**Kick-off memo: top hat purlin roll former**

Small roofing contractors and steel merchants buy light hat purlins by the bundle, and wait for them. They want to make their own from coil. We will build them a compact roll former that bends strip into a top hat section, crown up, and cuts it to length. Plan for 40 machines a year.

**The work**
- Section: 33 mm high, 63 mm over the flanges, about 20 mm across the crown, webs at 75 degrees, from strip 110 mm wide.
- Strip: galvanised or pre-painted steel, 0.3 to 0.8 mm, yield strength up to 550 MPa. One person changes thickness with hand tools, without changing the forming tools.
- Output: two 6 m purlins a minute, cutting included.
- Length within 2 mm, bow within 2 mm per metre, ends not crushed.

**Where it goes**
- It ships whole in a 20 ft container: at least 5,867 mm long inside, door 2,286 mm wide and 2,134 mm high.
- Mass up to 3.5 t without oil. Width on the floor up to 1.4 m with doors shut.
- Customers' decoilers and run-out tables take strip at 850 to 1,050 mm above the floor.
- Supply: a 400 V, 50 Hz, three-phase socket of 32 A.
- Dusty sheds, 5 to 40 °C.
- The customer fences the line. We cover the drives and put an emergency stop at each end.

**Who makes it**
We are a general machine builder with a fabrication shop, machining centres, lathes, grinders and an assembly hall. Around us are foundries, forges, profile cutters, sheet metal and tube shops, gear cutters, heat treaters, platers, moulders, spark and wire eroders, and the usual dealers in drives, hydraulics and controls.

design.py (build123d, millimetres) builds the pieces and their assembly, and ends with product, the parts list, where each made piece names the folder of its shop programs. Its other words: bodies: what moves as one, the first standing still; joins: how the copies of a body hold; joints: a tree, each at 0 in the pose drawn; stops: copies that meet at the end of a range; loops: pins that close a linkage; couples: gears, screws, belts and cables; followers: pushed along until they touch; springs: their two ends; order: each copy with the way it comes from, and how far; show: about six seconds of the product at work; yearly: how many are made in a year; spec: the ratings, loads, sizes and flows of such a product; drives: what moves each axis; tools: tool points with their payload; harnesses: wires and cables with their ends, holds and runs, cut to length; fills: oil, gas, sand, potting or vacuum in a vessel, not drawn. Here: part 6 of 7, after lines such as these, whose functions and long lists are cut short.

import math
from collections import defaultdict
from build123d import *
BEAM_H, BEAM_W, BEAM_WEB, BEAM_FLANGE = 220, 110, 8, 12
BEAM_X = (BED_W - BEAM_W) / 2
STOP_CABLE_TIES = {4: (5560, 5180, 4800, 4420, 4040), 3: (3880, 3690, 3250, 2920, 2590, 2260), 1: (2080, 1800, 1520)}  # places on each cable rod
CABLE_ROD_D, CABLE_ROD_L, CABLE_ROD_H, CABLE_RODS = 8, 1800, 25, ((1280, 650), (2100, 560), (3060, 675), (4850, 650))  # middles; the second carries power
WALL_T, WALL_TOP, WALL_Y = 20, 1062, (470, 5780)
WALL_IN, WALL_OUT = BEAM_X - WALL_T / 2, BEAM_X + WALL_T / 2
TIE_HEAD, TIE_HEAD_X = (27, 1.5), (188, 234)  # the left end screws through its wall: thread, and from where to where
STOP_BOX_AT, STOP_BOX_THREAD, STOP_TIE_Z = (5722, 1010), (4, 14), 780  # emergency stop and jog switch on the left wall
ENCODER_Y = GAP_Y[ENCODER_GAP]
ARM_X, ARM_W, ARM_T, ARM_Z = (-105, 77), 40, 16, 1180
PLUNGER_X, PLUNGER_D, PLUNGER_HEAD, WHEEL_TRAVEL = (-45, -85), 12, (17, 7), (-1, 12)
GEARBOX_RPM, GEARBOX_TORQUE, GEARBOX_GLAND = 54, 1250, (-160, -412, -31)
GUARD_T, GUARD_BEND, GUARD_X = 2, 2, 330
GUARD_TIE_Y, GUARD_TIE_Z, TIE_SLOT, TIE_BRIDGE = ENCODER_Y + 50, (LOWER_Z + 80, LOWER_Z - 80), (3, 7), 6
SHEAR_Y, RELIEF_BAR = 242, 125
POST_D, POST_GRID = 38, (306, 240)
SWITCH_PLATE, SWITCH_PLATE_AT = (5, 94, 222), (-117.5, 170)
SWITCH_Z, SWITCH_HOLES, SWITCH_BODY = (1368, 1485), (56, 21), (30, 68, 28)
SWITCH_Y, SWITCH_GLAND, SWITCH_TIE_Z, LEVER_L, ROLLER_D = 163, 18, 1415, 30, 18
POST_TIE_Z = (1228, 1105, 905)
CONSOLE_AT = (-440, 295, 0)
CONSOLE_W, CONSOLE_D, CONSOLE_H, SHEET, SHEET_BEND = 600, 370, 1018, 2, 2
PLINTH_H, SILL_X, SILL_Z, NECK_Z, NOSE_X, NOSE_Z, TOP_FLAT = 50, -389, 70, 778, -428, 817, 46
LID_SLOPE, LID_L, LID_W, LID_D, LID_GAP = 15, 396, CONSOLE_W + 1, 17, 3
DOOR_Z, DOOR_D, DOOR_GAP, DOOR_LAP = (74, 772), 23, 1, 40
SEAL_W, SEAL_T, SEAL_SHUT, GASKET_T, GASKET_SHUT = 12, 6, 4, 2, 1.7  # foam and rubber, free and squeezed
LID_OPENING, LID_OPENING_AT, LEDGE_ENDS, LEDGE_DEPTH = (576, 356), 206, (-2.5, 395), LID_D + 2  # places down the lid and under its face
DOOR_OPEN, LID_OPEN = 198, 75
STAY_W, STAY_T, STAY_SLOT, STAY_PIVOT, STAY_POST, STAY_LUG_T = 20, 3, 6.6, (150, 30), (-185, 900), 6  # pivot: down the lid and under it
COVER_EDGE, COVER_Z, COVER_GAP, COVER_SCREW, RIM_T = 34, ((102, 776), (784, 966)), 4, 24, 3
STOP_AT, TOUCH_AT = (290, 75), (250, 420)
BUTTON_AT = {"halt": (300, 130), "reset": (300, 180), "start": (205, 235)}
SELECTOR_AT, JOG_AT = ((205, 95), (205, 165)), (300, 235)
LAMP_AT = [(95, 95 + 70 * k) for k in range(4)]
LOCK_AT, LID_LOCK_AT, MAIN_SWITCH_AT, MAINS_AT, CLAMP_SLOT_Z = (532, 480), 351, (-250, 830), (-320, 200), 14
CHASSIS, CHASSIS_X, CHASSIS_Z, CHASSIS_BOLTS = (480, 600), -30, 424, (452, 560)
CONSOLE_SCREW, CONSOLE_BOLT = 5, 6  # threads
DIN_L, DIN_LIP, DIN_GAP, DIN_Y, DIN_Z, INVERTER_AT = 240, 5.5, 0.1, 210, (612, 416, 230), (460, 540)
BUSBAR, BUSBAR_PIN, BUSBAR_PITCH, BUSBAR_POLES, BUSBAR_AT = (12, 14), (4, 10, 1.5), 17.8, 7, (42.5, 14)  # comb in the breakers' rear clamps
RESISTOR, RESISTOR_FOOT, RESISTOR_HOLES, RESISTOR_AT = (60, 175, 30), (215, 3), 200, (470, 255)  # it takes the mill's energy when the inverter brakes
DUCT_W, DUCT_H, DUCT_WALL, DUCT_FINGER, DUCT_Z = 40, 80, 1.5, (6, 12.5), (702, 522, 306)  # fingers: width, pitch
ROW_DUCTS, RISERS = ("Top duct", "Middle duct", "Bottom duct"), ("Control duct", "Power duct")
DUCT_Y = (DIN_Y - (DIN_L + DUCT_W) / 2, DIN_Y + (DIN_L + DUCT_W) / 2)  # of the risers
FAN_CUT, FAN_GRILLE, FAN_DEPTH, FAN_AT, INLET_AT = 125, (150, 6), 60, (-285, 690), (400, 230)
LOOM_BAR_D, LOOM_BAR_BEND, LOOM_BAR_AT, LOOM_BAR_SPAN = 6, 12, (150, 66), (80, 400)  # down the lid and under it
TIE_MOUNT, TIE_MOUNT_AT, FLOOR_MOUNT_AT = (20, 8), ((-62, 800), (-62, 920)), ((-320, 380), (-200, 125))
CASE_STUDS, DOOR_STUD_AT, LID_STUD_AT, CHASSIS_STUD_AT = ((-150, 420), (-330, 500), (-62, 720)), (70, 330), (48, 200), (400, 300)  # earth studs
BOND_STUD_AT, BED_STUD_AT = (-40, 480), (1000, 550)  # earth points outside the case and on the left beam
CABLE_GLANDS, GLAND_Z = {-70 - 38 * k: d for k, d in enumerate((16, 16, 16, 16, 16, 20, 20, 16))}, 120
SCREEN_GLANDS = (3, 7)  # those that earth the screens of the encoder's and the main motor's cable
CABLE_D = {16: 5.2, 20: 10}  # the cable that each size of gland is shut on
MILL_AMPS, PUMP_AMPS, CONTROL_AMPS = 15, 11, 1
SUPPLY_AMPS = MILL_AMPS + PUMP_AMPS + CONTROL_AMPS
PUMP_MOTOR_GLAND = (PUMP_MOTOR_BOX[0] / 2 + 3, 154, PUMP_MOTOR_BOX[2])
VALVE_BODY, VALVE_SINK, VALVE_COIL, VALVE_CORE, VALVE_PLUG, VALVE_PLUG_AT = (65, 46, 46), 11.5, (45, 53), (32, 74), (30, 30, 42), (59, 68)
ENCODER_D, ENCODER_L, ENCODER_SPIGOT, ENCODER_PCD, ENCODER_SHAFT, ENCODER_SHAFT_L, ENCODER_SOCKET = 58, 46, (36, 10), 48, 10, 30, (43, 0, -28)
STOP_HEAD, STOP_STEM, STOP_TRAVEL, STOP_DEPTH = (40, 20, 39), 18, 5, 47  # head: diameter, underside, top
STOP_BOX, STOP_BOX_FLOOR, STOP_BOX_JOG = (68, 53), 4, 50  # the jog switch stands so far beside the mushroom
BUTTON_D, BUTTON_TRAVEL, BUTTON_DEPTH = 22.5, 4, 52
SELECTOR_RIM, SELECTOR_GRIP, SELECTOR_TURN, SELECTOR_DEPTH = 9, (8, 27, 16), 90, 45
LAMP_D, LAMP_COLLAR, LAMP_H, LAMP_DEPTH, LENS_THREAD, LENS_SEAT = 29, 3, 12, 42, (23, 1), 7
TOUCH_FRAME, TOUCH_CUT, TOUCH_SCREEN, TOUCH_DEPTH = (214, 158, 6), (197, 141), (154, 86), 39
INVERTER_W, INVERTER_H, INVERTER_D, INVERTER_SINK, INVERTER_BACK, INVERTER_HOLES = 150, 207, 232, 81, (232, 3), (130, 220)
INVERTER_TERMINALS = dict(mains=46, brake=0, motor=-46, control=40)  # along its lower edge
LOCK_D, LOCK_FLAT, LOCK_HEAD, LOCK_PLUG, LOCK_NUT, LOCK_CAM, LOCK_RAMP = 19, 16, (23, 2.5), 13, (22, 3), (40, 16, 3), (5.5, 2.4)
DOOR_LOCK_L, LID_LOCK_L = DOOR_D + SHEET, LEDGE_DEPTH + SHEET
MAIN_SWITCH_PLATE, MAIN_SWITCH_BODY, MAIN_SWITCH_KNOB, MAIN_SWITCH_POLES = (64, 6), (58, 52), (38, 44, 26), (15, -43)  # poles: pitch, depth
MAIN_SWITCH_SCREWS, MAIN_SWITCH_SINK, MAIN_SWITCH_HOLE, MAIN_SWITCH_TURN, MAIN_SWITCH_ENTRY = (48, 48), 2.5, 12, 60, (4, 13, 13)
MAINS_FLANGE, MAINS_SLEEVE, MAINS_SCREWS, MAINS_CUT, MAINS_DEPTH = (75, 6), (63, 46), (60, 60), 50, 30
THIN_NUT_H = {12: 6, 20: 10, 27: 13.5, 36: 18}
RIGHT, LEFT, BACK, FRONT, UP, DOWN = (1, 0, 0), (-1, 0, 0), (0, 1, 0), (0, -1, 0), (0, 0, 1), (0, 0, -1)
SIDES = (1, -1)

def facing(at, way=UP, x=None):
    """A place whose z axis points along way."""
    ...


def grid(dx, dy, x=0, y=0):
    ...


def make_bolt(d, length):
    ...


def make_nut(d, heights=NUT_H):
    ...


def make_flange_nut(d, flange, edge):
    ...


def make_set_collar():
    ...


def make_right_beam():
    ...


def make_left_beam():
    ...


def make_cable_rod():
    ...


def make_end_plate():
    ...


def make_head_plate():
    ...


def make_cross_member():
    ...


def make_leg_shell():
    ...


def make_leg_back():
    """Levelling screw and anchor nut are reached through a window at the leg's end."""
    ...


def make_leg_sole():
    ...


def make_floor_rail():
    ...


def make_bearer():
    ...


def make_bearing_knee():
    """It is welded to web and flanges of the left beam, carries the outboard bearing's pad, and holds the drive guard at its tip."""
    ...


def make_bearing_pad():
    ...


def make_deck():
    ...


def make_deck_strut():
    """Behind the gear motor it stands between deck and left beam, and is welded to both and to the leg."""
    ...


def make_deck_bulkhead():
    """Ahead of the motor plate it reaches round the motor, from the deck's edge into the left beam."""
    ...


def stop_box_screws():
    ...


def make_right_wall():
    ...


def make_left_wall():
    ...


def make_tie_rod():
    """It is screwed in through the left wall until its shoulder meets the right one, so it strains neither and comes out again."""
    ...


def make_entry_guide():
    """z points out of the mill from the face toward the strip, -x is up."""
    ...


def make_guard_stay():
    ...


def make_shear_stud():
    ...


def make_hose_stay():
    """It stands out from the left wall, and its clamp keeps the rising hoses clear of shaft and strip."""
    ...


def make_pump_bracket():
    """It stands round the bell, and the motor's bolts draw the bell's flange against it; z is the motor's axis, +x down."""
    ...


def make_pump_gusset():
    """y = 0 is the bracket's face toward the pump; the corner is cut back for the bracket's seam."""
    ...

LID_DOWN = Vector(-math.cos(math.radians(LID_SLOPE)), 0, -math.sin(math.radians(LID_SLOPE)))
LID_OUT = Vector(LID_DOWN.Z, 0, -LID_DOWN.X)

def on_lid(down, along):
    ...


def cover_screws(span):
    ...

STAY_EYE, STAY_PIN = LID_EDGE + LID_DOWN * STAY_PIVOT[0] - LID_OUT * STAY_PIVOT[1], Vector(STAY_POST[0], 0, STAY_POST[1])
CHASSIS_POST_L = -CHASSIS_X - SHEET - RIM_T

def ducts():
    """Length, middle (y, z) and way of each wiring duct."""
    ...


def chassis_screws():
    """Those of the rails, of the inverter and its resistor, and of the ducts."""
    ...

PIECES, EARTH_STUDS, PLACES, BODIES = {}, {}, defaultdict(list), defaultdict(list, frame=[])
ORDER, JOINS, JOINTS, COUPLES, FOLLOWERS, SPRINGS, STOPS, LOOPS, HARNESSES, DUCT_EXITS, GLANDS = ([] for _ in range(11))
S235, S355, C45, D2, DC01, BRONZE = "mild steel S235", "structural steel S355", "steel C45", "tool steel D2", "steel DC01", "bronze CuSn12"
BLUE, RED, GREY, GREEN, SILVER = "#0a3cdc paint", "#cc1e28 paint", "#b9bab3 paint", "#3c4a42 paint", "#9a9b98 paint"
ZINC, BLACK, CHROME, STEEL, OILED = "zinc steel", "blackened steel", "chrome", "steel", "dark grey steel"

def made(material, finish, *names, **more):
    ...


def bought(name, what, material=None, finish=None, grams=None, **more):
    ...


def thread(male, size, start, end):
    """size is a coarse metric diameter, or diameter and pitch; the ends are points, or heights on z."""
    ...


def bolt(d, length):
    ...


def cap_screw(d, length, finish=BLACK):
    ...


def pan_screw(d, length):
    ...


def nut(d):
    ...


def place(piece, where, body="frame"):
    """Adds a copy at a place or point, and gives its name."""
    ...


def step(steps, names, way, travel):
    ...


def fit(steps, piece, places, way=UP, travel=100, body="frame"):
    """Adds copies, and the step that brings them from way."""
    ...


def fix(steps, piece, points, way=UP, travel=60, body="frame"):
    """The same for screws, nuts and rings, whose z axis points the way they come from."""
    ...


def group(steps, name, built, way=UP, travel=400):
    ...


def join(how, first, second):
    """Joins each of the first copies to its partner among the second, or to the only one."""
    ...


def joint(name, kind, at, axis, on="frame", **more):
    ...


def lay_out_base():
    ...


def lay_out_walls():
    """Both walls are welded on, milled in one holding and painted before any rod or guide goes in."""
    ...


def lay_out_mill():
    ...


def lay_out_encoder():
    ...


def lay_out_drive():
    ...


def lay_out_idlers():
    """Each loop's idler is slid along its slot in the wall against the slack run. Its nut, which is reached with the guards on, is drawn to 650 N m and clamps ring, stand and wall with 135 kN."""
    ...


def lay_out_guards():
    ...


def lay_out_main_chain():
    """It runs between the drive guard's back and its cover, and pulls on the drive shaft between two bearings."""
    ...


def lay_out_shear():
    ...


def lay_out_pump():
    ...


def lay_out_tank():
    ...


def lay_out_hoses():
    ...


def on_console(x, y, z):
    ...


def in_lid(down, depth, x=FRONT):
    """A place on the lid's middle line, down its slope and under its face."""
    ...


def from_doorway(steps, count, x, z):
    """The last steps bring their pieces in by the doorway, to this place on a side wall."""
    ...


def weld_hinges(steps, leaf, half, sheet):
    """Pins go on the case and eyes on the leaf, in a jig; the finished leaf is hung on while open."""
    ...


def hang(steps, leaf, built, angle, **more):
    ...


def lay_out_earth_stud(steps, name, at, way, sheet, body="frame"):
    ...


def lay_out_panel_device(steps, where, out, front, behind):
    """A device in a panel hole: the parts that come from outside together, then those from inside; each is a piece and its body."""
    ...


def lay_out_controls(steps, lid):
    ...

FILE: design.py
# Devices on each rail, from the near side: name, what is bought, grams, and width, height, depth, nose, shoulder, terminals a side
RAIL_DEVICES = (
    [("Inverter breaker", "circuit breaker 3-pole C25 400 V", 204, (53.4, 85, 68, 45, 44, 3)),
     ("Pump breaker", "modular motor protection breaker 3-pole 9 to 14 A 400 V", 330, (53.4, 85, 68, 45, 44, 3)),
     ("Control breaker", "circuit breaker 2-pole C4 400 V", 136, (35.6, 85, 68, 45, 44, 2)),
     *[("Contactor", "contactor 3-pole 25 A, coil 24 V DC, 1 NC mirror contact", 254, (45, 85, 97, 51, 67.9, 3))] * 2],
    [("Power supply", "slim rail power supply 24 V 5 A 120 W", 432, (32, 125, 113, 110, 70, 4)),
     ("Fuse block", "three-way fuse holder for a 35 rail, 24 V, with blade fuses 3 A, 2 A and 1 A", 60, (15.6, 92, 70, 45, 55, 3)),
     ("Controller", "PLC for a 35 rail, 14 inputs with a fast counter, 10 outputs, 24 V", 415, (110, 100, 70, 60, 55, 19)),
     ("Safety relay", "safety relay 24 V, two channels, monitored reset, one instant output and two delayed 0.5 s", 290, (45, 100, 115, 60, 70, 8)),
     ("Relay module", "relay module for a 35 rail, 4 relays 24 V DC with free-wheel diodes, contacts 8 A", 130, (36, 90, 62, 45, 44, 8))],
    [END_STOP := ("End stop", "end bracket for a 35 rail", 6, (5, 44, 30, 30, 20, 1)),
     *[("Mains terminal", "mains supply terminal 400 V, 10 mm2 57 A", 14, TERMINAL := (10.2, 47.7, 42, 33.4, 31.5, 1))] * 4,
     ("Earth terminal block", "earth terminal block for a 35 rail, 12 clamps of 1.5 to 10 mm2 on one bar", 160, (61.2, *TERMINAL[1:5], 6)),
     *[("Power terminal", "rail terminal 10 mm2 57 A", 14, TERMINAL)] * 3,
     ("Signal terminal", "rail terminal strip, 20 ways of 1.5 mm2 17 A", 90, (76.2, *TERMINAL[1:5], 20)), END_STOP])
DEVICE_SIZES = {name: sizes for row in RAIL_DEVICES for name, _, _, sizes in row}


def lay_out_chassis(steps):
    made("galvanised steel DX51D", ZINC, "Chassis plate")
    bought("DIN rail", f"DIN rail 35 x 7.5, {DIN_L} long", STEEL, ZINC, 85)
    unit = "frequency inverter 400 V, 17 A, with its own fan, brake chopper and safe torque off, losses 240 W, for a 7.5 kW motor, 150 x 232 x 232"
    bought("Inverter sink", unit, "aluminium", "aluminium", 1620)
    bought("Inverter", unit, "pc-abs v0", "dark grey plastic", 1980)
    chassis, face = [], CHASSIS_X - RIM_T
    upright = lambda x, y, z: facing(on_console(x, y, z), LEFT, FRONT)
    rail_screws, inverter_screws, duct_screws = chassis_screws()
    fit(chassis, "Chassis plate", [on_console(CHASSIS_X, CONSOLE_W / 2, CHASSIS_Z)])
    lay_out_earth_stud(chassis, "chassis", on_console(face, *CHASSIS_STUD_AT), LEFT, ["Chassis plate-1"])
    rails = fit(chassis, "DIN rail", [upright(face, DIN_Y, z) for z in DIN_Z], LEFT)
    fix(chassis, cap_screw(5, 8), [on_console(face - 1, *p) for p in rail_screws], LEFT)
    for rail, z, row in zip(rails, DIN_Z, RAIL_DEVICES):
        y, names = DIN_Y - DIN_L / 2 + min(4, DIN_L - sum(sizes[0] + DIN_GAP for *_, sizes in row)), []
        for name, what, grams, (width, *_) in row:
            names.append(place(bought(name, what, "copper, insulated" if "terminal" in name else "PA6-GF30 V0", "light grey plastic", grams), upright(face - 7.5 + DIN_LIP, y + width / 2, z)))
            step(chassis, names[-1:], LEFT, 30)
            y += width + DIN_GAP
        join("snap", names, [rail])
    comb = bought("Busbar", f"comb busbar 3-phase, 400 V 63 A, {BUSBAR_POLES} pins", "copper, insulated", "light grey plastic", 60)
    comb = fit(chassis, comb, [upright(face - 7.5 + DIN_LIP, DIN_Y - DIN_L / 2 + 4 + BUSBAR_POLES * BUSBAR_PITCH / 2, DIN_Z[0])])
    join("clamp", [f"{name} breaker-1" for name in ("Inverter", "Pump", "Control")], comb)
    fit(chassis, bought("Braking resistor", "braking resistor 75 ohm 300 W in aluminium, self-protecting, mean losses 25 W", "aluminium", "aluminium", 620), [upright(face, *RESISTOR_AT)], LEFT)
    step(chassis, [place(piece, upright(face, *INVERTER_AT)) for piece in ("Inverter sink", "Inverter")], LEFT, 130)
    fix(chassis, cap_screw(5, 8), [on_console(face - INVERTER_BACK[1], *p) for p in inverter_screws], LEFT, 250)
    step(chassis, [place(bought(name, f"slotted wiring duct {DUCT_W} x {DUCT_H}, {length} long", "PVC", "grey plastic", round(0.26 * length)), facing(on_console(face, *at), LEFT, way))
                   for name, (length, at, way) in ducts().items()], LEFT, DUCT_H + 10)
    fix(chassis, cap_screw(5, 8), [on_console(face - DUCT_WALL, *p) for p in duct_screws], LEFT, DUCT_H + 20)
    for name, (length, *_) in ducts().items():
        join("snap", fit(chassis, bought(f"Duct cover {length}", f"cover for a wiring duct {DUCT_W} wide, {length} long", "PVC", "grey plastic", round(0.1 * length)), PLACES[name], LEFT, 20), [name + "-1"])
    group(steps, "chassis", chassis, LEFT, 420)
    fix(steps, bolt(6, 16), [on_console(face, *p) for p in grid(*CHASSIS_BOLTS, CONSOLE_W / 2, CHASSIS_Z)], LEFT)


def lay_out_cable_entry(steps):
    unit = "main switch 400 V 40 A, rotary, 3-pole, lockable, plate 64 x 64"
    holes = grid(*MAIN_SWITCH_SCREWS)
    bought("Main switch plate", unit, "abs", "yellow plastic", 20)
    bought("Main switch knob", unit, "pa6", "red plastic", 16)
    bought("Main switch body", unit, "pa6", "black plastic", 144, threads=[thread(False, 4, (x, y, -SHEET), (x, y, -SHEET - 12)) for x, y in holes])
    switch = facing(on_console(MAIN_SWITCH_AT[0], CONSOLE_W, MAIN_SWITCH_AT[1]), BACK, LEFT)
    lay_out_panel_device(steps, switch, BACK, [("Main switch plate", "frame"), ("Main switch knob", "main switch")], [("Main switch body", "frame")])
    from_doorway(steps, 1, *MAIN_SWITCH_AT)
    fit(steps, pan_screw(4, 12), [switch * Pos(x, y, MAIN_SWITCH_PLATE[1] - MAIN_SWITCH_SINK) for x, y in holes], BACK)
    fan = bought("Filter fan", f"filter fan 24 V 12 W, 105 m3/h, blowing out, cut-out {FAN_CUT}", "ABS V0", "light grey plastic", 520)
    join("snap", fix(steps, fan, [on_console(FAN_AT[0], CONSOLE_W, FAN_AT[1])], BACK, 70), ["Console far side-1"])
    joint("main switch", "hinge", switch.position, FRONT, range=[0, MAIN_SWITCH_TURN])
    inlet = bought("Mains inlet", "appliance inlet IEC 60309, mains 400 V 32 A, 3P+N+E, IP44", "brass, insulated", "red plastic", 230)
    fix(steps, inlet, [on_console(MAINS_AT[0], CONSOLE_W, MAINS_AT[1])], BACK)
    for piece, y, way in ((pan_screw(CONSOLE_SCREW, 16), MAINS_FLANGE[1], BACK), (nut(CONSOLE_SCREW), -SHEET, FRONT)):
        fix(steps, piece, [on_console(x, CONSOLE_W + y, z) for x, z in grid(*MAINS_SCREWS, *MAINS_AT)], way, 20)
    from_doorway(steps, 1, *MAINS_AT)
    for number, (x, d) in enumerate(CABLE_GLANDS.items(), 1):
        if number in SCREEN_GLANDS:
            gland, ring, unit, weight = "EMC gland", "EMC gland nut", (f"EMC cable gland M{d} x 1.5, brass, IP68, with screen spring and toothed nut", "brass", CHROME), 5
        else:
            gland, ring, unit, weight = "Cable gland", "Gland nut", (f"cable gland M{d} x 1.5, nylon, IP68", "PA6", "black plastic"), 1
        GLANDS.extend(fix(steps, bought(f"{gland} M{d}", *unit, weight * (d - 8), threads=[thread(True, (d, 1.5), 0, -9)]), [on_console(x, CONSOLE_W, GLAND_Z)], BACK))
        fix(steps, bought(f"{ring} M{d}", *unit, weight * 2, threads=[thread(False, (d, 1.5), 0, 5)]), [on_console(x, CONSOLE_W - SHEET, GLAND_Z)], FRONT)
        from_doorway(steps, 1, x, GLAND_Z)


def lay_out_lock(steps, name, leaf, length, at, path):
    """The barrel comes from outside; nut and cam come along this path inside the case."""
    unit = f"cam lock {LOCK_D} x {length} with a ramped cam {LOCK_CAM[0]}, 2 keys"
    fit(steps, bought(f"{name} barrel", unit, "zinc die-cast", CHROME, 25, threads=[thread(True, (LOCK_D, 1), 0, -length)]), [at], at.z_axis.direction, 60, leaf)
    ring = bought(f"{name} barrel nut", unit, ZINC, ZINC, 3, threads=[thread(False, (LOCK_D, 1), -SHEET, -SHEET - LOCK_NUT[1])])
    for piece, body in ((ring, leaf), (bought(f"{name} plug", unit, "zinc die-cast", ZINC, 30), f"{leaf} lock")):
        steps.append({"put": [place(piece, at, body)], "path": path})
    joint(f"{leaf} lock", "hinge", at.position, at.z_axis.direction, leaf, range=[0, 90])


def lay_out_door(steps):
    face, leaf = -CONSOLE_D - DOOR_D, []
    door = fit(leaf, "Console door", [facing(on_console(face, CONSOLE_W / 2, sum(DOOR_Z) / 2), LEFT, FRONT)], LEFT, body="door")
    weld_hinges(leaf, "door", "eye", door)
    lay_out_earth_stud(leaf, "door", on_console(face + SHEET, *DOOR_STUD_AT), RIGHT, door, "door")
    join("glue", fit(leaf, "Door seal", [facing(on_console(face + SHEET, CONSOLE_W / 2, sum(DOOR_Z) / 2), RIGHT, BACK)], RIGHT, body="door"), door)
    inlet = bought("Air filter", f"inlet filter for a filter fan, cut-out {FAN_CUT}", "ABS V0", "light grey plastic", 140)
    join("snap", fix(leaf, inlet, [on_console(face, *INLET_AT)], LEFT, body="door"), door)
    hang(steps, "door", leaf, 180, range=[0, DOOR_OPEN], after={"door lock": 90}, holds_by="hand")
    lay_out_lock(steps, "Lock", "door", DOOR_LOCK_L, facing(on_console(face, *LOCK_AT), LEFT, BACK), [[45, 0, 0], [0, -200, 0], [100, 0, 0], [0, 0, 380], [CONSOLE_D, 0, 0]])


def lay_out_lid(steps):
    """A lock, keyed like the door's, draws the lid into its seal. A slotted stay ends its swing, and a wing screw clamps it."""
    made(S235, ZINC, "Lid stay")
    made(S235, GREY, "Stay lug", "Loom bar")
    bought("Wing screw", "wing screw DIN 316 M6 x 16", STEEL, ZINC, 11, threads=[thread(True, 6, 0, -16)])
    lid_steps, y = [], CONSOLE_W - SHEET - CHASSIS_POST_L
    top = in_lid(LID_L / 2, 0, -LID_DOWN)
    eye = lambda offset: on_console(STAY_EYE.X, y + offset, STAY_EYE.Z)
    pin, along = on_console(STAY_PIN.X, y - STAY_T, STAY_PIN.Z), tuple((STAY_PIN - STAY_EYE).normalized())
    lid = fit(lid_steps, "Console lid", [top], body="lid")
    join("weld", fit(lid_steps, "Stay lug", [facing(eye(0.2 + STAY_LUG_T), FRONT, tuple(-LID_DOWN))], -LID_OUT, body="lid"), lid)
    join("weld", fit(lid_steps, "Loom bar", [top], -LID_OUT, body="lid"), lid)
    lay_out_earth_stud(lid_steps, "lid", (top * Pos(on_lid(*LID_STUD_AT)) * Pos(0, 0, -SHEET)).position, -LID_OUT, lid, "lid")
    weld_hinges(lid_steps, "lid", "eye", lid)
    join("glue", fit(lid_steps, "Lid seal", [in_lid(LID_OPENING_AT, SHEET + SEAL_T)], -LID_OUT, body="lid"), lid)
    lay_out_controls(lid_steps, top)
    stay = fit(lid_steps, "Lid stay", [facing(eye(0), FRONT, along)], DOWN, body="lid stay")
    fix(lid_steps, bolt(6, 16), [eye(-STAY_T - 0.2)], FRONT, 20, "lid")
    fix(lid_steps, nut(6), [eye(0.2 + STAY_LUG_T)], BACK, 30, "lid")
    screw = place("Wing screw", facing(pin, FRONT))
    hang(steps, "lid", lid_steps, LID_OPEN, range=[0, LID_OPEN], after={"lid lock": 90}, holds_by=[screw, stay[0]])
    steps.append({"put": [screw], "path": [[0, -20, 0], [0, 0, -30], [0, -30, 0], [0, 0, -20], [0, -70, 0], [300, 0, 0]]})
    lay_out_lock(steps, "Lid lock", "lid", LID_LOCK_L, in_lid(LID_LOCK_AT, 0, LID_DOWN), [list(LID_OUT * -45), [-NOSE_X, 0, 0]])
    joint("lid stay", "hinge", eye(0), BACK, "lid")
    LOOPS.append({"between": ["lid stay", "frame"], "type": "slot", "at": list(pin), "axis": list(BACK), "along": list(along)})
    STOPS.append({"joint": "lid", "at": LID_OPEN, "between": [stay[0], screw]})

def lay_out_console():
    made(DC01, GREY, "Console plinth", "Console back", "Console front", "Console near side", "Console far side", "Cover rim", "Lower cover", "Upper cover", "Console door", "Console lid")
    made(DC01, GREY, "Door collar", "Lid collar", "Lid ledge")
    made(S235, GREY, "Chassis post")
    made("foam", "black rubber", "Door seal", "Lid seal")
    made("rubber EPDM", "black rubber", "Lower gasket", "Upper gasket")
    steps = []
    plinth = fit(steps, "Console plinth", [on_console(-(CONSOLE_D + DOOR_D) / 2, CONSOLE_W / 2, PLINTH_H)])
    back = fit(steps, "Console back", [CONSOLE_AT])
    rim = fit(steps, "Cover rim", [on_console(-SHEET, 0, 0)], LEFT)
    join("weld", back + fix(steps, "Chassis post", [on_console(-SHEET - RIM_T, *p) for p in grid(*CHASSIS_BOLTS, CONSOLE_W / 2, CHASSIS_Z)], LEFT), rim)
    front = fit(steps, "Console front", [CONSOLE_AT])
    near = fix(steps, "Console near side", [on_console(0, SHEET, 0)], FRONT)
    far = fit(steps, "Console far side", [facing(on_console(0, CONSOLE_W - SHEET, 0), FRONT)], BACK)
    for frame in (back, front):
        join("weld", plinth + near + far, frame)
    doorway, top = facing(on_console(-CONSOLE_D, CONSOLE_W / 2, sum(DOOR_Z) / 2), LEFT, FRONT), in_lid(LID_OPENING_AT, LEDGE_DEPTH)
    ledge = fit(steps, "Lid ledge", [top], LID_OUT)
    for inner in (rim, ledge):
        join("weld", near + far, inner)
    for piece, opening, way, sheet in (("Door collar", doorway, LEFT, front), ("Lid collar", top, LID_OUT, ledge)):
        for angle in (0, 180):
            join("weld", fit(steps, piece, [opening * Rot(0, 0, angle)], way), sheet)
    join("weld", fix(steps, "Chassis post", [on_console(STAY_PIN.X, CONSOLE_W - SHEET, STAY_PIN.Z)], FRONT), far)
    for name, (x, z) in zip(("case", "by the door", "by the lid"), CASE_STUDS):
        lay_out_earth_stud(steps, name, on_console(x, SHEET, z), BACK, near)
        from_doorway(steps, 2, x, z)
    lay_out_earth_stud(steps, "outside", on_console(BOND_STUD_AT[0], CONSOLE_W, BOND_STUD_AT[1]), BACK, far)
    weld_hinges(steps, "door", "pin", near)
    weld_hinges(steps, "lid", "pin", back)
    mount = bought("Tie mount", "self-adhesive cable tie mount 20 x 20", "PA6", "white plastic", 2)
    join("glue", fix(steps, mount, [on_console(x, SHEET, z) for x, z in TIE_MOUNT_AT], BACK), near)
    from_doorway(steps, 1, *TIE_MOUNT_AT[0])
    join("glue", fit(steps, mount, [on_console(*p, PLINTH_H) for p in FLOOR_MOUNT_AT], UP, CONSOLE_H), plinth)
    lay_out_lid(steps)
    lay_out_cable_entry(steps)
    lay_out_chassis(steps)
    lay_out_door(steps)
    for half, span in zip(("Lower", "Upper"), COVER_Z):
        fit(steps, f"{half} gasket", [on_console(GASKET_T - SHEET, 0, span[0])], RIGHT)
        fit(steps, f"{half} cover", [on_console(GASKET_SHUT, 0, span[0])], RIGHT)
        fix(steps, pan_screw(CONSOLE_SCREW, 10), [on_console(GASKET_SHUT, *p) for p in cover_screws(span)], RIGHT)
    group(ORDER, "console", steps, LEFT)


def lay_out_entry_stop():
    """Where the strip is threaded there is a second emergency stop, and a jog switch: in hand mode the rolls creep only while it is held."""
    unit = "control station in a box 68 x 118, 24 V: emergency stop button, 40 mm head, twist release, 2 NC, and selector switch, three positions, spring return to the middle, 2 NO"
    body, jog, at = "entry stop button", "entry jog switch", (-WALL_OUT - STOP_BOX[1], *STOP_BOX_AT)
    box, switch = [facing(at, LEFT) * Pos(0, y, 0) for y in (0, STOP_BOX_JOG)]
    step(ORDER, [place(bought("Stop box", unit, "pc", "yellow plastic", 260), box), place(bought("Stop box head", unit, "pa6", "red plastic", 14), box, body),
                 place(bought("Stop box jog handle", unit, "pa6", "black plastic", 7), switch, jog)], LEFT, 60)
    fix(ORDER, cap_screw(STOP_BOX_THREAD[0], 12, ZINC), [(-WALL_OUT - STOP_BOX_FLOOR, *p) for p in stop_box_screws()], LEFT, 100)
    joint(body, "slide", at, RIGHT, range=[0, STOP_TRAVEL])
    joint(jog, "hinge", switch.position, LEFT, range=[-SELECTOR_TURN / 2, SELECTOR_TURN / 2])


def hold(kind, copy, at, along):
    return {kind: copy, "at": list(at), "along": list(along)}


def on_rod(number, y, side, bundle):
    """A tie that holds a bundle of that diameter on one side of a cable rod."""
    rod = Vector(-BEAM_X - BEAM_WEB / 2 - CABLE_ROD_H, y, CABLE_RODS[number - 1][1])
    return hold("tie", f"Cable rod-{number}", rod + Vector(side) * ((CABLE_ROD_D + bundle) / 2), BACK)


def in_gland(number):
    return hold("by", GLANDS[number - 1], on_console(list(CABLE_GLANDS)[number - 1], CONSOLE_W + 9, GLAND_Z), FRONT)


def lead(copy, at, out):
    return {"on": copy, "by": "lead", "at": list(at), "out": list(out)}


def ferrules(copy, at, out, pitch, row=BACK):
    return {"on": copy, "by": "ferrule", "at": list(at), "out": list(out), "row": list(row), "pitch": pitch}


def at_terminals(piece, first, count=1, out=DOWN, before=0):
    """Ferrules in a device on a rail, or in neighbouring terminals; so many of them lie in the clamps before the first."""
    width, height, *_, shoulder, ways = DEVICE_SIZES[piece]
    entry = PLACES[piece][first - 1] * Pos((width + DIN_GAP) * (before - (count - 1) / 2), out[2] * height / 2, DIN_LIP + 0.55 * shoulder)
    return ferrules(f"{piece}-{first + count // 2 - before}", entry.position, out, width / ways + DIN_GAP * (count > 1))


def at_ways(piece, first, count, out=DOWN):
    """Ferrules in some of the clamps of a terminal strip."""
    (width, *_, ways), end = DEVICE_SIZES[piece], at_terminals(piece, 1, out=out)
    end["at"][1] += (first - 1 + (count - ways) / 2) * width / ways
    return end


def at_inverter(x, depth=INVERTER_SINK + 20, pitch=12):
    return ferrules("Inverter-1", (PLACES["Inverter"][0] * Pos(x, -INVERTER_H / 2, depth)).position, DOWN, pitch)


def at_stud(name, out):
    stud, seat = EARTH_STUDS[name]
    return {"on": stud, "by": f"ring M{CONSOLE_BOLT}", "at": list(seat.position), "out": list(out), "row": list(seat.z_axis.direction)}


def harness(name, ends, **more):
    HARNESSES.append({"name": name, "ends": ends, "holds": {}, "runs": [], "wires": [], **more})
    return HARNESSES[-1]


def connect(loom, size, amps, **nets):
    """Each net is a row of pins, wired from one to the next; a comma begins a new row."""
    for net, rows in nets.items():
        for pins in map(str.split, rows.split(",")):
            loom["wires"] += [[net, a, b, size, amps] for a, b in zip(pins, pins[1:])]


def lay(loom, first, *rest, slack=0, duct=None):
    """A run that is dressed along its points, or hangs with this slack."""
    *points, last = rest
    known = {**loom["ends"], **loom["holds"]}
    way = [Vector(p) for p in (known[first]["at"], *points, known[last]["at"])]
    length = sum((b - a).length for a, b in zip(way, way[1:])) - sum(5 for name in (first, last) if name in loom["ends"])
    loom["runs"].append({"via": [first, math.ceil(length + slack), *map(list, points), last], **({"cover": "spiral"} if slack else {"dressed": True}), **({"in": duct + "-1"} if duct else {})})


def run_through(loom):
    """Where nothing branches off at a breakout, its two runs are one."""
    for name, at in [(name, held["at"]) for name, held in loom["holds"].items() if "tie" not in held]:
        before, *after = [run for run in loom["runs"] if name in run["via"]]
        if len(after) == 1:
            (first, a, *these, _), (_, b, *those) = before["via"], after[0]["via"]
            before["via"] = [first, a + b, *these, at, *those]
            loom["runs"].remove(after[0])
            del loom["holds"][name]


def lay_in_ducts(loom, depth, side, rows):
    """A trunk down one riser, and from it a branch along each duct to the ends in that row. Gives the trunk's x and y."""
    x, riser, _ = on_console(CHASSIS_X - RIM_T - depth, DUCT_Y[side], 0)
    way = (BACK, FRONT)[side]
    for k, (duct, z, row) in enumerate(zip(ROW_DUCTS, DUCT_Z, rows)):
        last = f"riser {k + 1}"
        loom["holds"][last] = {"at": [x, riser, z], "along": list(way)}
        DUCT_EXITS.append((x, riser + way[1] * DUCT_W / 2, z) if k else (x, riser, z - DUCT_W / 2))
        if k:
            lay(loom, f"riser {k}", last, duct=RISERS[side])
        for end in sorted(row, key=lambda name: abs(loom["ends"][name]["at"][1] - riser)):
            u, y, v = loom["ends"][end]["at"]
            if abs(y - loom["holds"][last]["at"][1]) > 20:
                loom["holds"]["at " + end] = {"at": [x, riser + way[1] * max(abs(y - riser), DUCT_W + 2), z], "along": list(way)}
                lay(loom, last, last := "at " + end, duct=duct)
            DUCT_EXITS.append((max(u, x - DUCT_H + depth + 12), y, z + math.copysign(DUCT_W / 2 + 4, v - z)))
            lay(loom, last, DUCT_EXITS[-1], end)
    return x, riser


def cable(kind, gland, end, amps, **nets):
    """A cable from that end to its terminals; nets are given by their cores' colours."""
    return {"kind": kind, "d": CABLE_D[gland], "from": end, "to": f"{end} terminals",
            "cores": [[net, str(k), str(k), colour.replace("_", "-"), 0 if net == "PE" else amps] for k, (colour, net) in enumerate(nets.items(), 1)]}


def lay_out_sensor_cables():
    x, y = SWITCH_PLATE_AT[0] - (SWITCH_PLATE[0] + SWITCH_BODY[0]) / 2, SWITCH_Y - SWITCH_BODY[1] / 2 - SWITCH_GLAND
    post = (-(POST_GRID[0] + POST_D) / 2 - 5, SHEAR_Y - POST_GRID[1] / 2)
    HARNESSES.append({
        "name": "Stroke switches",
        "ends": {"down": lead("Limit switch-1", (x, y, SWITCH_Z[0]), FRONT), "down terminals": at_ways("Signal terminal", 1, 2),
                 "up": lead("Limit switch-2", (x, y, SWITCH_Z[1]), FRONT), "up terminals": at_ways("Signal terminal", 3, 2)},
        "holds": {"plate": hold("tie", "Switch plate-1", (SWITCH_PLATE_AT[0], SWITCH_PLATE_AT[1] - SWITCH_PLATE[1] / 2 - 3.5, SWITCH_TIE_Z), DOWN),
                  "meet": {"at": [-165, 62, 1343], "along": [-0.9, 0, -0.44]},
                  **{f"post {k}": hold("tie", "Shear post-4", (*post, z), DOWN) for k, z in enumerate(POST_TIE_Z, 1)},
                  "rod 1": on_rod(1, 460, LEFT, 10), "rod 2": on_rod(1, 860, LEFT, 10),
                  "part": {"at": [-529, 1030, GLAND_Z], "along": list(FRONT)}, "gland 1": in_gland(1), "gland 2": in_gland(2)},
        "runs": [["up", 135, [-135, 72, 1468], "plate", 125, [-120, 85, 1368], "meet"], ["down", 68, "meet"],
                 ["meet", 190, [-205, 62, 1315], [-210, 100, 1272], "post 1", 125, "post 2", 202, "post 3"],
                 {"via": ["post 3", 490, [-205, 160, 862], [-255, 220, 825], [-275, 300, 720], "rod 1",
                          410, "rod 2", 800, [-320, 1040, 560], [-490, 1130, 230], "part"], "cover": "sleeve"},
                 ["part", 135, "gland 2", 430, [-530, 620, 120], "down terminals"], ["part", 135, "gland 1", 405, [-505, 630, 130], "up terminals"]],
        "cables": [cable("2x0.5 cable", 16, end, 0.01, brown="+24V_SENSOR", blue=f"BLADE_{end.upper()}") for end in ("down", "up")]})
    socket, on_wall = PLACES["Encoder"][0] * Pos(*ENCODER_SOCKET), Vector(-BEAM_X, ENCODER_Y, WALL_TOP)
    mount = fit(ORDER, "Tie mount", [on_wall], UP, 200)
    join("glue", mount, ["Left wall-1"])
    HARNESSES.append({
        "name": "Length encoder",
        "ends": {"encoder": {**lead("Encoder-1", socket.position, socket.x_axis.direction), "by": "M12 4"}, "encoder terminals": at_ways("Signal terminal", 5, 4)},
        "holds": {"arm": hold("tie", "Encoder arm-1", (sum(PLUNGER_X) / 2, ENCODER_Y - ARM_W / 2 - 3, ARM_Z + ARM_T / 2), LEFT),
                  "wall": hold("tie", mount[0], on_wall + Vector(0, 0, TIE_MOUNT[1] + 3), LEFT),
                  **{f"guard {k}": hold("tie", "Front chain guard-1", (-GUARD_X - 3, GUARD_TIE_Y, z), DOWN) for k, z in enumerate(GUARD_TIE_Z, 1)},
                  "rod": on_rod(1, 1240, LEFT, 6), "gland": in_gland(3)},
        "runs": [["encoder", 215, [-25, 1225, 1135], "arm", 205, "wall", 235, [-315, 1360, 1055], "guard 1", 162, "guard 2", 275, [-310, 1350, 680], "rod",
                  920, [-330, 1120, 600], [-560, 1150, 260], "gland", 400, [-560, 660, 130], "encoder terminals"]],
        "cables": [cable("4x0.34 screened cable", 16, "encoder", 0.1, brown="+24V_SENSOR", white="LENGTH_A", blue="0V", black="LENGTH_B")]})


def lay_out_safety_cables():
    mouth = (PLACES["Stop box"][0] * Pos(STOP_BOX[0] / 2 + SWITCH_GLAND, 0, -STOP_BOX[1] / 2)).position
    on_wall = Vector(-WALL_OUT, STOP_BOX_AT[0], STOP_TIE_Z)
    mount = fix(ORDER, "Tie mount", [on_wall], LEFT)
    join("glue", mount, ["Left wall-1"])
    ties = [on_rod(number, y, UP, CABLE_D[16] + 1) for number, places in STOP_CABLE_TIES.items() for y in places]
    spans = [part for k, (a, b) in enumerate(zip(ties, ties[1:]), 2) for part in (round(math.dist(a["at"], b["at"])) + 2, f"rod {k}")]
    HARNESSES.append({
        "name": "Entry stop",
        "ends": {"stop": lead("Stop box-1", mouth, DOWN), "stop terminals": at_ways("Signal terminal", 13, 7)},
        "holds": {"wall": hold("tie", mount[0], on_wall - Vector(TIE_MOUNT[1] + 3, 0, 0), DOWN), **{f"rod {k}": tie for k, tie in enumerate(ties, 1)}, "gland": in_gland(8)},
        "runs": [["stop", 182, "wall", 270, [-280, 5690, 705], "rod 1", *spans,
                  1180, [-340, 1330, 660], [-776, 1200, 260], "gland", 520, [-740, 680, 170], [-560, 600, 165], "stop terminals"]],
        "cables": [cable("7x0.25 cable", 16, "stop", 0.1, brown="STOP_A2", white="STOP_A3", grey="STOP_B2", black="STOP_B3", red="+24V_SENSOR", blue="ENTRY_FORWARD", violet="ENTRY_BACK")]})
    bond = harness("Bed earth", dict(case=at_stud("outside", RIGHT), bed=at_stud("bed", FRONT)))
    lay(bond, "case", (-BEAM_X - 120, BED_STUD_AT[0] - 90, BED_STUD_AT[1] - 40), "bed")
    connect(bond, "10 mm2 green-yellow flex", 0, PE="case.1 bed.1")


def lay_out_drive_cables():
    plugs = {end: PLACES["Directional valve"][0] * Pos(s * VALVE_PLUG_AT[0], -VALVE_PLUG[1] / 2, VALVE_PLUG_AT[1]) for end, s in (("cut", -1), ("lift", 1))}
    HARNESSES.append({
        "name": "Solenoids",
        "ends": {**{end: lead(f"Valve solenoid-{k}", plug.position, FRONT) for k, (end, plug) in enumerate(plugs.items(), 1)},
                 "cut terminals": at_ways("Signal terminal", 9, 2), "lift terminals": at_ways("Signal terminal", 11, 2)},
        "holds": {"meet": {"at": [-220, 2160, 440], "along": list(LEFT)}, "rod 1": on_rod(1, 2020, LEFT, 10), "rod 2": on_rod(1, 1600, LEFT, 10),
                  "part": {"at": [-643, 1030, GLAND_Z], "along": list(FRONT)}, "gland 1": in_gland(4), "gland 2": in_gland(5)},
        "runs": [["cut", 135, "meet"], ["lift", 265, [-70, 2170, 435], "meet"],
                 {"via": ["meet", 325, [-295, 2140, 540], "rod 1", 430, "rod 2", 965, [-330, 1420, 560], [-600, 1200, 190], "part"], "cover": "sleeve"},
                 ["part", 135, "gland 1", 400, [-590, 680, 135], "cut terminals"], ["part", 135, "gland 2", 410, [-620, 700, 145], "lift terminals"]],
        "cables": [cable("2x0.5 cable", 16, end, 1.3, brown=f"VALVE_{end.upper()}", blue="0V") for end in plugs]})
    entry = PLACES["Pump motor"][0] * Pos(*PUMP_MOTOR_GLAND)
    HARNESSES.append({
        "name": "Pump motor cable",
        "ends": {"motor": lead("Pump motor-1", entry.position, DOWN), "motor terminals": at_terminals("Power terminal", 1, 4, before=1)},
        "holds": {**{f"rod {k}": on_rod(2, y, DOWN, 10) for k, y in enumerate((2540, 2080, 1620), 1)}, "gland": in_gland(6)},
        "runs": [["motor", 1160, [130, 2800, 95], [-200, 2770, 90], [-300, 2720, 400], "rod 1", 470, "rod 2", 470, "rod 3", 1095, [-330, 1450, 490], [-660, 1190, 140], "gland", 570, [-640, 560, 110], "motor terminals"]],
        "cables": [cable("4x2.5 cable", 20, "motor", PUMP_AMPS, green_yellow="PE", brown="PUMP_U", black="PUMP_V", grey="PUMP_W")]})
    entry = PLACES["Gear motor"][0] * Pos(*GEARBOX_GLAND)
    HARNESSES.append({
        "name": "Main motor cable",
        "ends": {"motor": lead("Gear motor-1", entry.position, FRONT), "motor terminals": at_inverter(INVERTER_TERMINALS["motor"])},
        "holds": {**{f"rod {k}": on_rod(2, y, UP, 10) for k, y in enumerate((2700, 2230, 1760), 1)}, "gland": in_gland(7)},
        "runs": [["motor", 520, [-340, 2900, 450], "rod 1", 480, "rod 2", 480, "rod 3", 1235, [-350, 1560, 490], [-700, 1230, 130], "gland", 440, [-715, 790, 150], [-600, 790, 270], "motor terminals"]],
        "cables": [cable("4x2.5 screened cable", 20, "motor", MILL_AMPS, brown="MAIN_U", black="MAIN_V", grey="MAIN_W", green_yellow="PE")]})
    top = (PLACES["Braking resistor"][0] * Pos(0, RESISTOR[1] / 2, RESISTOR[2] - 12)).position
    brake = harness("Brake leads", dict(resistor=lead("Braking resistor-1", top, UP), inverter=at_inverter(INVERTER_TERMINALS["brake"])), after="@chassis")
    lay(brake, "resistor", top + Vector(-5, 0, 30), Vector(brake["ends"]["inverter"]["at"]) + Vector(5, 0, -40), "inverter")
    connect(brake, "1.5 mm2 white silicone 600 V", 1, BRAKE_PLUS="resistor.1 inverter.1", BRAKE_CHOPPER="resistor.2 inverter.2")


def lay_out_power_wiring():
    """Terminals, main switch, busbar, breakers and contactors. Each clamp holds one wire, and each earth wire but the door's has an end in the earth block."""
    pins = (PLACES["Mains inlet"][0] * Pos(0, 0, -MAINS_DEPTH)).position
    feed = harness("Inlet wiring", dict(inlet=ferrules("Mains inlet-1", pins, FRONT, 9, RIGHT), mains=at_terminals("Mains terminal", 1, 5)), after="@chassis")
    x, y, _ = feed["ends"]["mains"]["at"]
    low = PLINTH_H + TIE_MOUNT[1] + 7
    feed["holds"].update({f"floor {k}": hold("tie", f"Tie mount-{len(TIE_MOUNT_AT) + k}", on_console(*p, low), way) for k, p, way in zip((1, 2), FLOOR_MOUNT_AT, (FRONT, RIGHT))})
    lay(feed, "inlet", (pins.X, pins.Y - 70, pins.Z), (pins.X, pins.Y - 130, low), "floor 1")
    lay(feed, "floor 1", (pins.X, y, low), "floor 2")
    lay(feed, "floor 2", (x, y, low), "mains")
    for k, (net, colour, amps) in enumerate((("L1", "brown", SUPPLY_AMPS), ("L2", "black", SUPPLY_AMPS), ("L3", "grey", SUPPLY_AMPS), ("N", "blue", CONTROL_AMPS), ("PE", "green-yellow", 0)), 1):
        connect(feed, f"10 mm2 {colour} flex 600 V", amps, **{net: f"inlet.{k} mains.{k}"})
    ends = {f"{name}_{side}": at_terminals(piece, number, out=out) for side, out in (("in", UP), ("out", DOWN))
            for name, piece, number in (("q1", "Inverter breaker", 1), ("q2", "Pump breaker", 1), ("q3", "Control breaker", 1), ("k1", "Contactor", 1), ("k2", "Contactor", 2))}
    del ends["q2_in"]  # the busbar feeds it
    ends.update(mains=at_terminals("Mains terminal", 1, 4, UP), earth=at_terminals("Earth terminal block", 1, out=UP), pump=at_terminals("Power terminal", 1, 3, UP))
    switch = lambda s: (PLACES["Main switch body"][0] * Pos(s * (MAIN_SWITCH_BODY[0] - MAIN_SWITCH_ENTRY[0]) / 2, 0, MAIN_SWITCH_POLES[1])).position
    ends.update(switch_in=ferrules("Main switch body-1", switch(1), LEFT, MAIN_SWITCH_POLES[0], UP), switch_out=ferrules("Main switch body-1", switch(-1), RIGHT, MAIN_SWITCH_POLES[0], UP),
                supply=at_terminals("Power supply", 1), inverter=at_inverter(INVERTER_TERMINALS["mains"]), case=at_stud("case", RIGHT), chassis=at_stud("chassis", UP))
    loom, inverter = harness("Power wiring", ends, after="@chassis"), Vector(ends["inverter"]["at"])
    x, y = lay_in_ducts(loom, 20, 1, ([f"{name}_in" for name in ("q1", "q3", "k1", "k2")], [f"{name}_out" for name in ("q1", "q2", "q3", "k1", "k2")], ("mains", "earth", "pump", "supply")))
    below = (switch(1) + switch(-1)) / 2 + Vector(0, -70, 0)
    loom["holds"].update(switch={"at": list(below), "along": list(BACK)}, drive={"at": [x, inverter.Y - 4, DUCT_Z[2] + 50], "along": list(BACK)})
    DUCT_EXITS.extend([(x, y, DUCT_Z[0] + DUCT_W / 2), (x, y + DUCT_W / 2, DUCT_Z[2] + 10), on_console(0, DUCT_Y[0] - DUCT_W / 2, DUCT_Z[2])])
    lay(loom, "riser 1", (x, y, 760), below + Vector(0, -90, 0), "switch")
    for s, end in zip(SIDES, ("switch_in", "switch_out")):
        lay(loom, "switch", switch(s) + Vector(-36 * s, -36, 0), switch(s) + Vector(-42 * s, -14, 0), switch(s) + Vector(-30 * s, 0, 0), end)
    lay(loom, "riser 3", "drive")
    lay(loom, "drive", (inverter.X, inverter.Y, DUCT_Z[2] + 50), "inverter")
    lay(loom, "drive", "chassis")
    lay(loom, "at mains", on_console(-70, 40, DUCT_Z[2]), on_console(-90, 10, CASE_STUDS[0][1]), "case")
    run_through(loom)
    for k in (1, 2, 3):
        connect(loom, "10 mm2 black flex", SUPPLY_AMPS, **{f"L{k}": f"mains.{k} switch_in.{k}", f"L{k}_ON": f"switch_out.{k} q1_in.{k}"})
        connect(loom, "4 mm2 black", MILL_AMPS, **{f"L{k}_MILL": f"q1_out.{k} k1_in.{k}", f"L{k}_INVERTER": f"k1_out.{k} inverter.{k}"})
        connect(loom, "2.5 mm2 black", PUMP_AMPS, **{f"L{k}_PUMP": f"q2_out.{k} k2_in.{k}", f"PUMP_{'UVW'[k - 1]}": f"k2_out.{k} pump.{k}"})
    connect(loom, "6 mm2 blue", CONTROL_AMPS, N="mains.4 q3_in.2")
    connect(loom, "1.5 mm2 black", CONTROL_AMPS, L_CONTROL="q3_out.1 supply.1")
    connect(loom, "1.5 mm2 blue", CONTROL_AMPS, N_CONTROL="q3_out.2 supply.2")
    connect(loom, "10 mm2 green-yellow flex", 0, PE="earth.1 case.1, earth.2 chassis.1, earth.3 inverter.4")
    connect(loom, "1.5 mm2 green-yellow", 0, PE="earth.4 supply.3")
    bond = harness("Door earth", dict(case=at_stud("by the door", DOWN), door=at_stud("door", UP)), after="@door")
    lay(bond, "case", on_console(-320, 110, 420), "door", slack=40)
    connect(bond, "2.5 mm2 green-yellow flex", 0, PE="case.1 door.1")


def lay_out_control_wiring():
    """Either stop button opens the safety relay. SAFE falls at once: the inverter brakes, and RUN, which feeds pump, solenoids and drive commands, lets go.

    Half a second later the inverter loses its torque enable and its contactor. Reset restores SAFE only; RUN holds itself again after Start.
    The halt button, and relay 4, which the controller drops at the end of a batch or on a fault, lie ahead of Start and the holding contact: either ends RUN.
    In hand mode the mill creeps only while a jog switch is held; in automatic mode Start's second contact begins the batch.
    0 V is earthed at one point, so a core that touches the frame blows its fuse."""
    lid = PLACES["Console lid"][0]
    under = lambda down, along, depth: (lid * Pos(on_lid(down, along)) * Pos(0, 0, -depth)).position
    panel = {"stop": ("Stop button contacts-1", STOP_AT, STOP_DEPTH),
             **{name: (f"{name.title()} button contacts-1", p, BUTTON_DEPTH) for name, p in BUTTON_AT.items()}, "jog": ("Jog switch contacts-1", JOG_AT, SELECTOR_DEPTH),
             "panel": ("Touch panel-1", (TOUCH_AT[0] - 50, TOUCH_AT[1] - 50), TOUCH_DEPTH),
             **{f"selector{k}": (f"Selector contacts-{k}", p, SELECTOR_DEPTH) for k, p in enumerate(SELECTOR_AT, 1)},
             **{f"lamp{k}": (f"Lamp body-{k}", p, LAMP_DEPTH) for k, p in enumerate(LAMP_AT, 1)}}
    ends = {name: ferrules(copy, under(*p, depth), -LID_OUT, 6, LID_DOWN) for name, (copy, p, depth) in panel.items()}
    _, _, depth, nose, *_ = DEVICE_SIZES["Contactor"]
    ends.update({f"k{k}": ferrules(f"Contactor-{k}", (where * Pos(0, -nose / 2, depth - 12)).position, DOWN, 10) for k, where in enumerate(PLACES["Contactor"], 1)})
    fan = Vector(on_console(FAN_AT[0] + 52, CONSOLE_W - FAN_DEPTH, FAN_AT[1] + 52))
    ends.update(supply=at_terminals("Power supply", 1, out=UP), inputs=at_terminals("Controller", 1, out=UP), outputs=at_terminals("Controller", 1),
                safety=at_terminals("Safety relay", 1, out=UP), enable=at_terminals("Safety relay", 1), contacts=at_terminals("Relay module", 1, out=UP), coils=at_terminals("Relay module", 1),
                **{name: at_ways("Signal terminal", first, count, UP) for name, first, count in (("switches", 1, 4), ("encoder", 5, 4), ("valves", 9, 4), ("entry", 13, 7))},
                feed=at_terminals("Fuse block", 1, out=UP), fuses=at_terminals("Fuse block", 1), earth=at_ways("Earth terminal block", 6, 1, UP),
                inverter=at_inverter(INVERTER_TERMINALS["control"], INVERTER_D - 25, 5), fan=lead("Filter fan-1", fan, FRONT), lid=at_stud("lid", LID_DOWN), case=at_stud("by the lid", UP))
    loom, inverter = harness("Control wiring", ends, after="@chassis"), Vector(ends["inverter"]["at"])
    x, _ = lay_in_ducts(loom, 45, 0, ((), ("supply", "feed", "inputs", "safety", "contacts", "k1", "k2"), ("fuses", "outputs", "enable", "coils", "earth", "switches", "encoder", "valves", "entry")))
    lay(loom, "riser 1", (x, on_console(0, DUCT_Y[1] + DUCT_W, 0)[1], DUCT_Z[0]), fan + Vector(0, -30, 0), "fan", duct=ROW_DUCTS[0])
    lay(loom, "at coils", (x, inverter.Y, DUCT_Z[2]), (inverter.X, inverter.Y, DUCT_Z[2] + 60), "inverter")
    (down, depth), ties = LOOM_BAR_AT, (97, 155, 225, 295, 345)
    loom["holds"].update({f"wall {k}": hold("tie", f"Tie mount-{k}", on_console(u, SHEET + TIE_MOUNT[1] + 7, z), UP) for k, (u, z) in enumerate(TIE_MOUNT_AT, 1)})
    loom["holds"].update({f"bar {along}": hold("tie", "Loom bar-1", under(down, along, depth + 10), BACK) for along in ties})
    lay(loom, "riser 1", "wall 1")
    lay(loom, "case", "wall 1")
    lay(loom, "wall 1", "wall 2")
    lay(loom, "wall 2", on_console(-90, 30, 975), under(down, 50, depth + 10), f"bar {ties[0]}", slack=80)
    for a, b in zip(ties, ties[1:]):
        lay(loom, f"bar {a}", f"bar {b}")
    for name, (_, p, _) in panel.items():
        lay(loom, f"bar {min(ties, key=lambda along: abs(along - p[1]))}", under(*p, depth + 10 + 15 * (p[0] > 250)), name)
    lay(loom, f"bar {ties[1]}", under(down - 30, LID_STUD_AT[1], depth + 10), under(down - 60, LID_STUD_AT[1], 10), "lid")
    run_through(loom)
    connect(loom, "0.75 mm2 dark blue 600 V", 3, **{"+24V": "feed.1 supply.1 feed.3, supply.2 feed.2", "+24V_VALVE": "fuses.1 enable.1",
                                                    "0V": "supply.3 inputs.2 safety.2 k2.2 k1.2 fan.2, supply.4 valves.2 coils.4 valves.4 inverter.4"},
            SAFE="enable.2 contacts.7", RUN="contacts.2 coils.1 contacts.3 outputs.1 contacts.5", MILL_ON="enable.3 k1.1", TORQUE_ON="enable.4 inverter.6",
            PUMP="outputs.2 k2.1", VALVE_CUT="contacts.4 valves.1", VALVE_LIFT="contacts.6 valves.3")
    connect(loom, "1.5 mm2 green-yellow", 0, **{"0V>PE": "supply.4 earth.1"})
    connect(loom, "0.75 mm2 dark blue flex 600 V", 2, READY="contacts.8 halt.1", HOLD="halt.2 start.1 contacts.1", RUN="start.2 contacts.2")
    connect(loom, "0.5 mm2 dark blue flex 600 V", 1, **{"+24V_LOGIC": "fuses.2 inputs.1 safety.1 fan.1, fuses.2 outputs.8 panel.1 jog.1 start.3 jog.3 selector2.1 selector1.1"})
    connect(loom, "0.5 mm2 dark blue flex 600 V", 0.3, **{"+24V_SENSOR": "inputs.14 fuses.3 switches.1 entry.5 switches.3", "0V": "supply.3 panel.2 lamp4.2 lamp3.2 lamp2.2 lamp1.2"},
            **{f"LAMP_{k}": f"outputs.{8 + k} lamp{k}.1" for k in (1, 2, 3)}, **{f"SELECT_{k}": f"selector{k}.2 inputs.{6 + k}" for k in (1, 2)},
            JOG_FORWARD="jog.2 inputs.9", JOG_BACK="jog.4 inputs.16", ENTRY_FORWARD="entry.6 inputs.17", ENTRY_BACK="entry.7 inputs.18", START="start.4 inputs.19",
            STOP_A1="safety.3 stop.1", STOP_A2="stop.2 entry.1", STOP_A3="entry.2 safety.4", STOP_B1="safety.5 stop.3", STOP_B2="stop.4 entry.3", STOP_B3="entry.4 safety.6",
            RESET_1="safety.7 reset.1", RESET_2="reset.2 k1.3", RESET_3="k1.4 k2.3", RESET_4="k2.4 safety.8",
            SAFE="contacts.7 inputs.12, enable.2 inverter.5", RUN="contacts.5 inputs.13, start.2 lamp4.1", CUT="outputs.6 coils.2", LIFT="outputs.7 coils.3", PERMIT="outputs.12 coils.5",
            BLADE_DOWN="switches.2 inputs.5", BLADE_UP="switches.4 inputs.6",
            FORWARD="outputs.3 inverter.1", REVERSE="outputs.4 inverter.2", CREEP="outputs.5 inverter.3")
    connect(loom, "2.5 mm2 green-yellow flex", 0, PE="case.1 lid.1")
    loom["cables"] = [{"kind": "2x0.25 twisted pair cable", "d": 4, "from": "inputs", "to": "panel", "cores": [["RS485_A", "10", "3", "white", 0.01], ["RS485_B", "11", "4", "brown", 0.01]]},
                      {"kind": "4x0.25 twisted pair cable", "d": 4.5, "from": "inputs", "to": "encoder",  # each track is twisted with one side of the counter's supply
                       "cores": [["+24V_SENSOR", "14", "1", "brown", 0.1], ["LENGTH_A", "3", "2", "white", 0.01], ["0V", "15", "3", "blue", 0.1], ["LENGTH_B", "4", "4", "black", 0.01]]}]


for lay_out in (lay_out_base, lay_out_walls, lay_out_idlers, lay_out_mill, lay_out_encoder, lay_out_pump, lay_out_drive, lay_out_guards, lay_out_main_chain, lay_out_entry_stop, lay_out_shear, lay_out_tank,
                lay_out_hoses, lay_out_console, lay_out_sensor_cables, lay_out_safety_cables, lay_out_drive_cables, lay_out_power_wiring, lay_out_control_wiring):
    lay_out()


def copies(piece, shape):
    return [where * shape for where in PLACES[piece]]


if __name__ == "__main__":
    assembly = Compound(children=[
        *copies("Floor rail", make_floor_rail()),  # Floor rail
        *copies("Leg sole", make_leg_sole()),  # Leg sole
        *copies("Leg shell", make_leg_shell()),  # Leg shell
        *copies("Leg back", make_leg_back()),  # Leg back
        *copies("Bearer", make_bearer()),  # Bearer
        *copies("Bolt M20x50", make_bolt(20, 50)),  # Bolt M20x50
        *copies("Nut M20", make_nut(20)),  # Nut M20
        *copies("Deck", make_deck()),  # Deck
        *copies("Pump bracket", make_pump_bracket()),  # Pump bracket
        *copies("Pump gusset", make_pump_gusset()),  # Pump gusset
        *copies("Deck strut", make_deck_strut()),  # Deck strut
        *copies("Deck bulkhead", make_deck_bulkhead()),  # Deck bulkhead
        *copies("Right beam", make_right_beam()),  # Right beam
        *copies("Cross member", make_cross_member()),  # Cross member
        *copies("Left beam", make_left_beam()),  # Left beam
        *copies("Head plate", make_head_plate()),  # Head plate
        *copies("End plate", make_end_plate()),  # End plate
        *copies("Shear stud", make_shear_stud()),  # Shear stud
        *copies("Guard stay", make_guard_stay()),  # Guard stay
        *copies("Cable rod", make_cable_rod()),  # Cable rod
        *copies("Bearing knee", make_bearing_knee()),  # Bearing knee
        *copies("Bearing pad", make_bearing_pad()),  # Bearing pad
        *copies("Bolt M6x16", make_bolt(6, 16)),  # Bolt M6x16
        *copies("Earth nut", make_flange_nut(CONSOLE_BOLT, 14.2, 1.1)),  # Earth nut
        *copies("Right wall", make_right_wall()),  # Right wall
        *copies("Tie rod", make_tie_rod()),  # Tie rod
        *copies("Entry guide", make_entry_guide()),  # Entry guide
        *copies("Left wall", make_left_wall()),  # Left wall
        *copies("Hose stay", make_hose_stay()),  # Hose stay
        *copies("Tie rod nut", make_nut(TIE_HEAD[0], THIN_NUT_H)),  # Tie rod nut
        *copies("Nut M16", make_nut(16)),  # Nut M16
        *copies("Set collar", make_set_collar()),  # Set collar
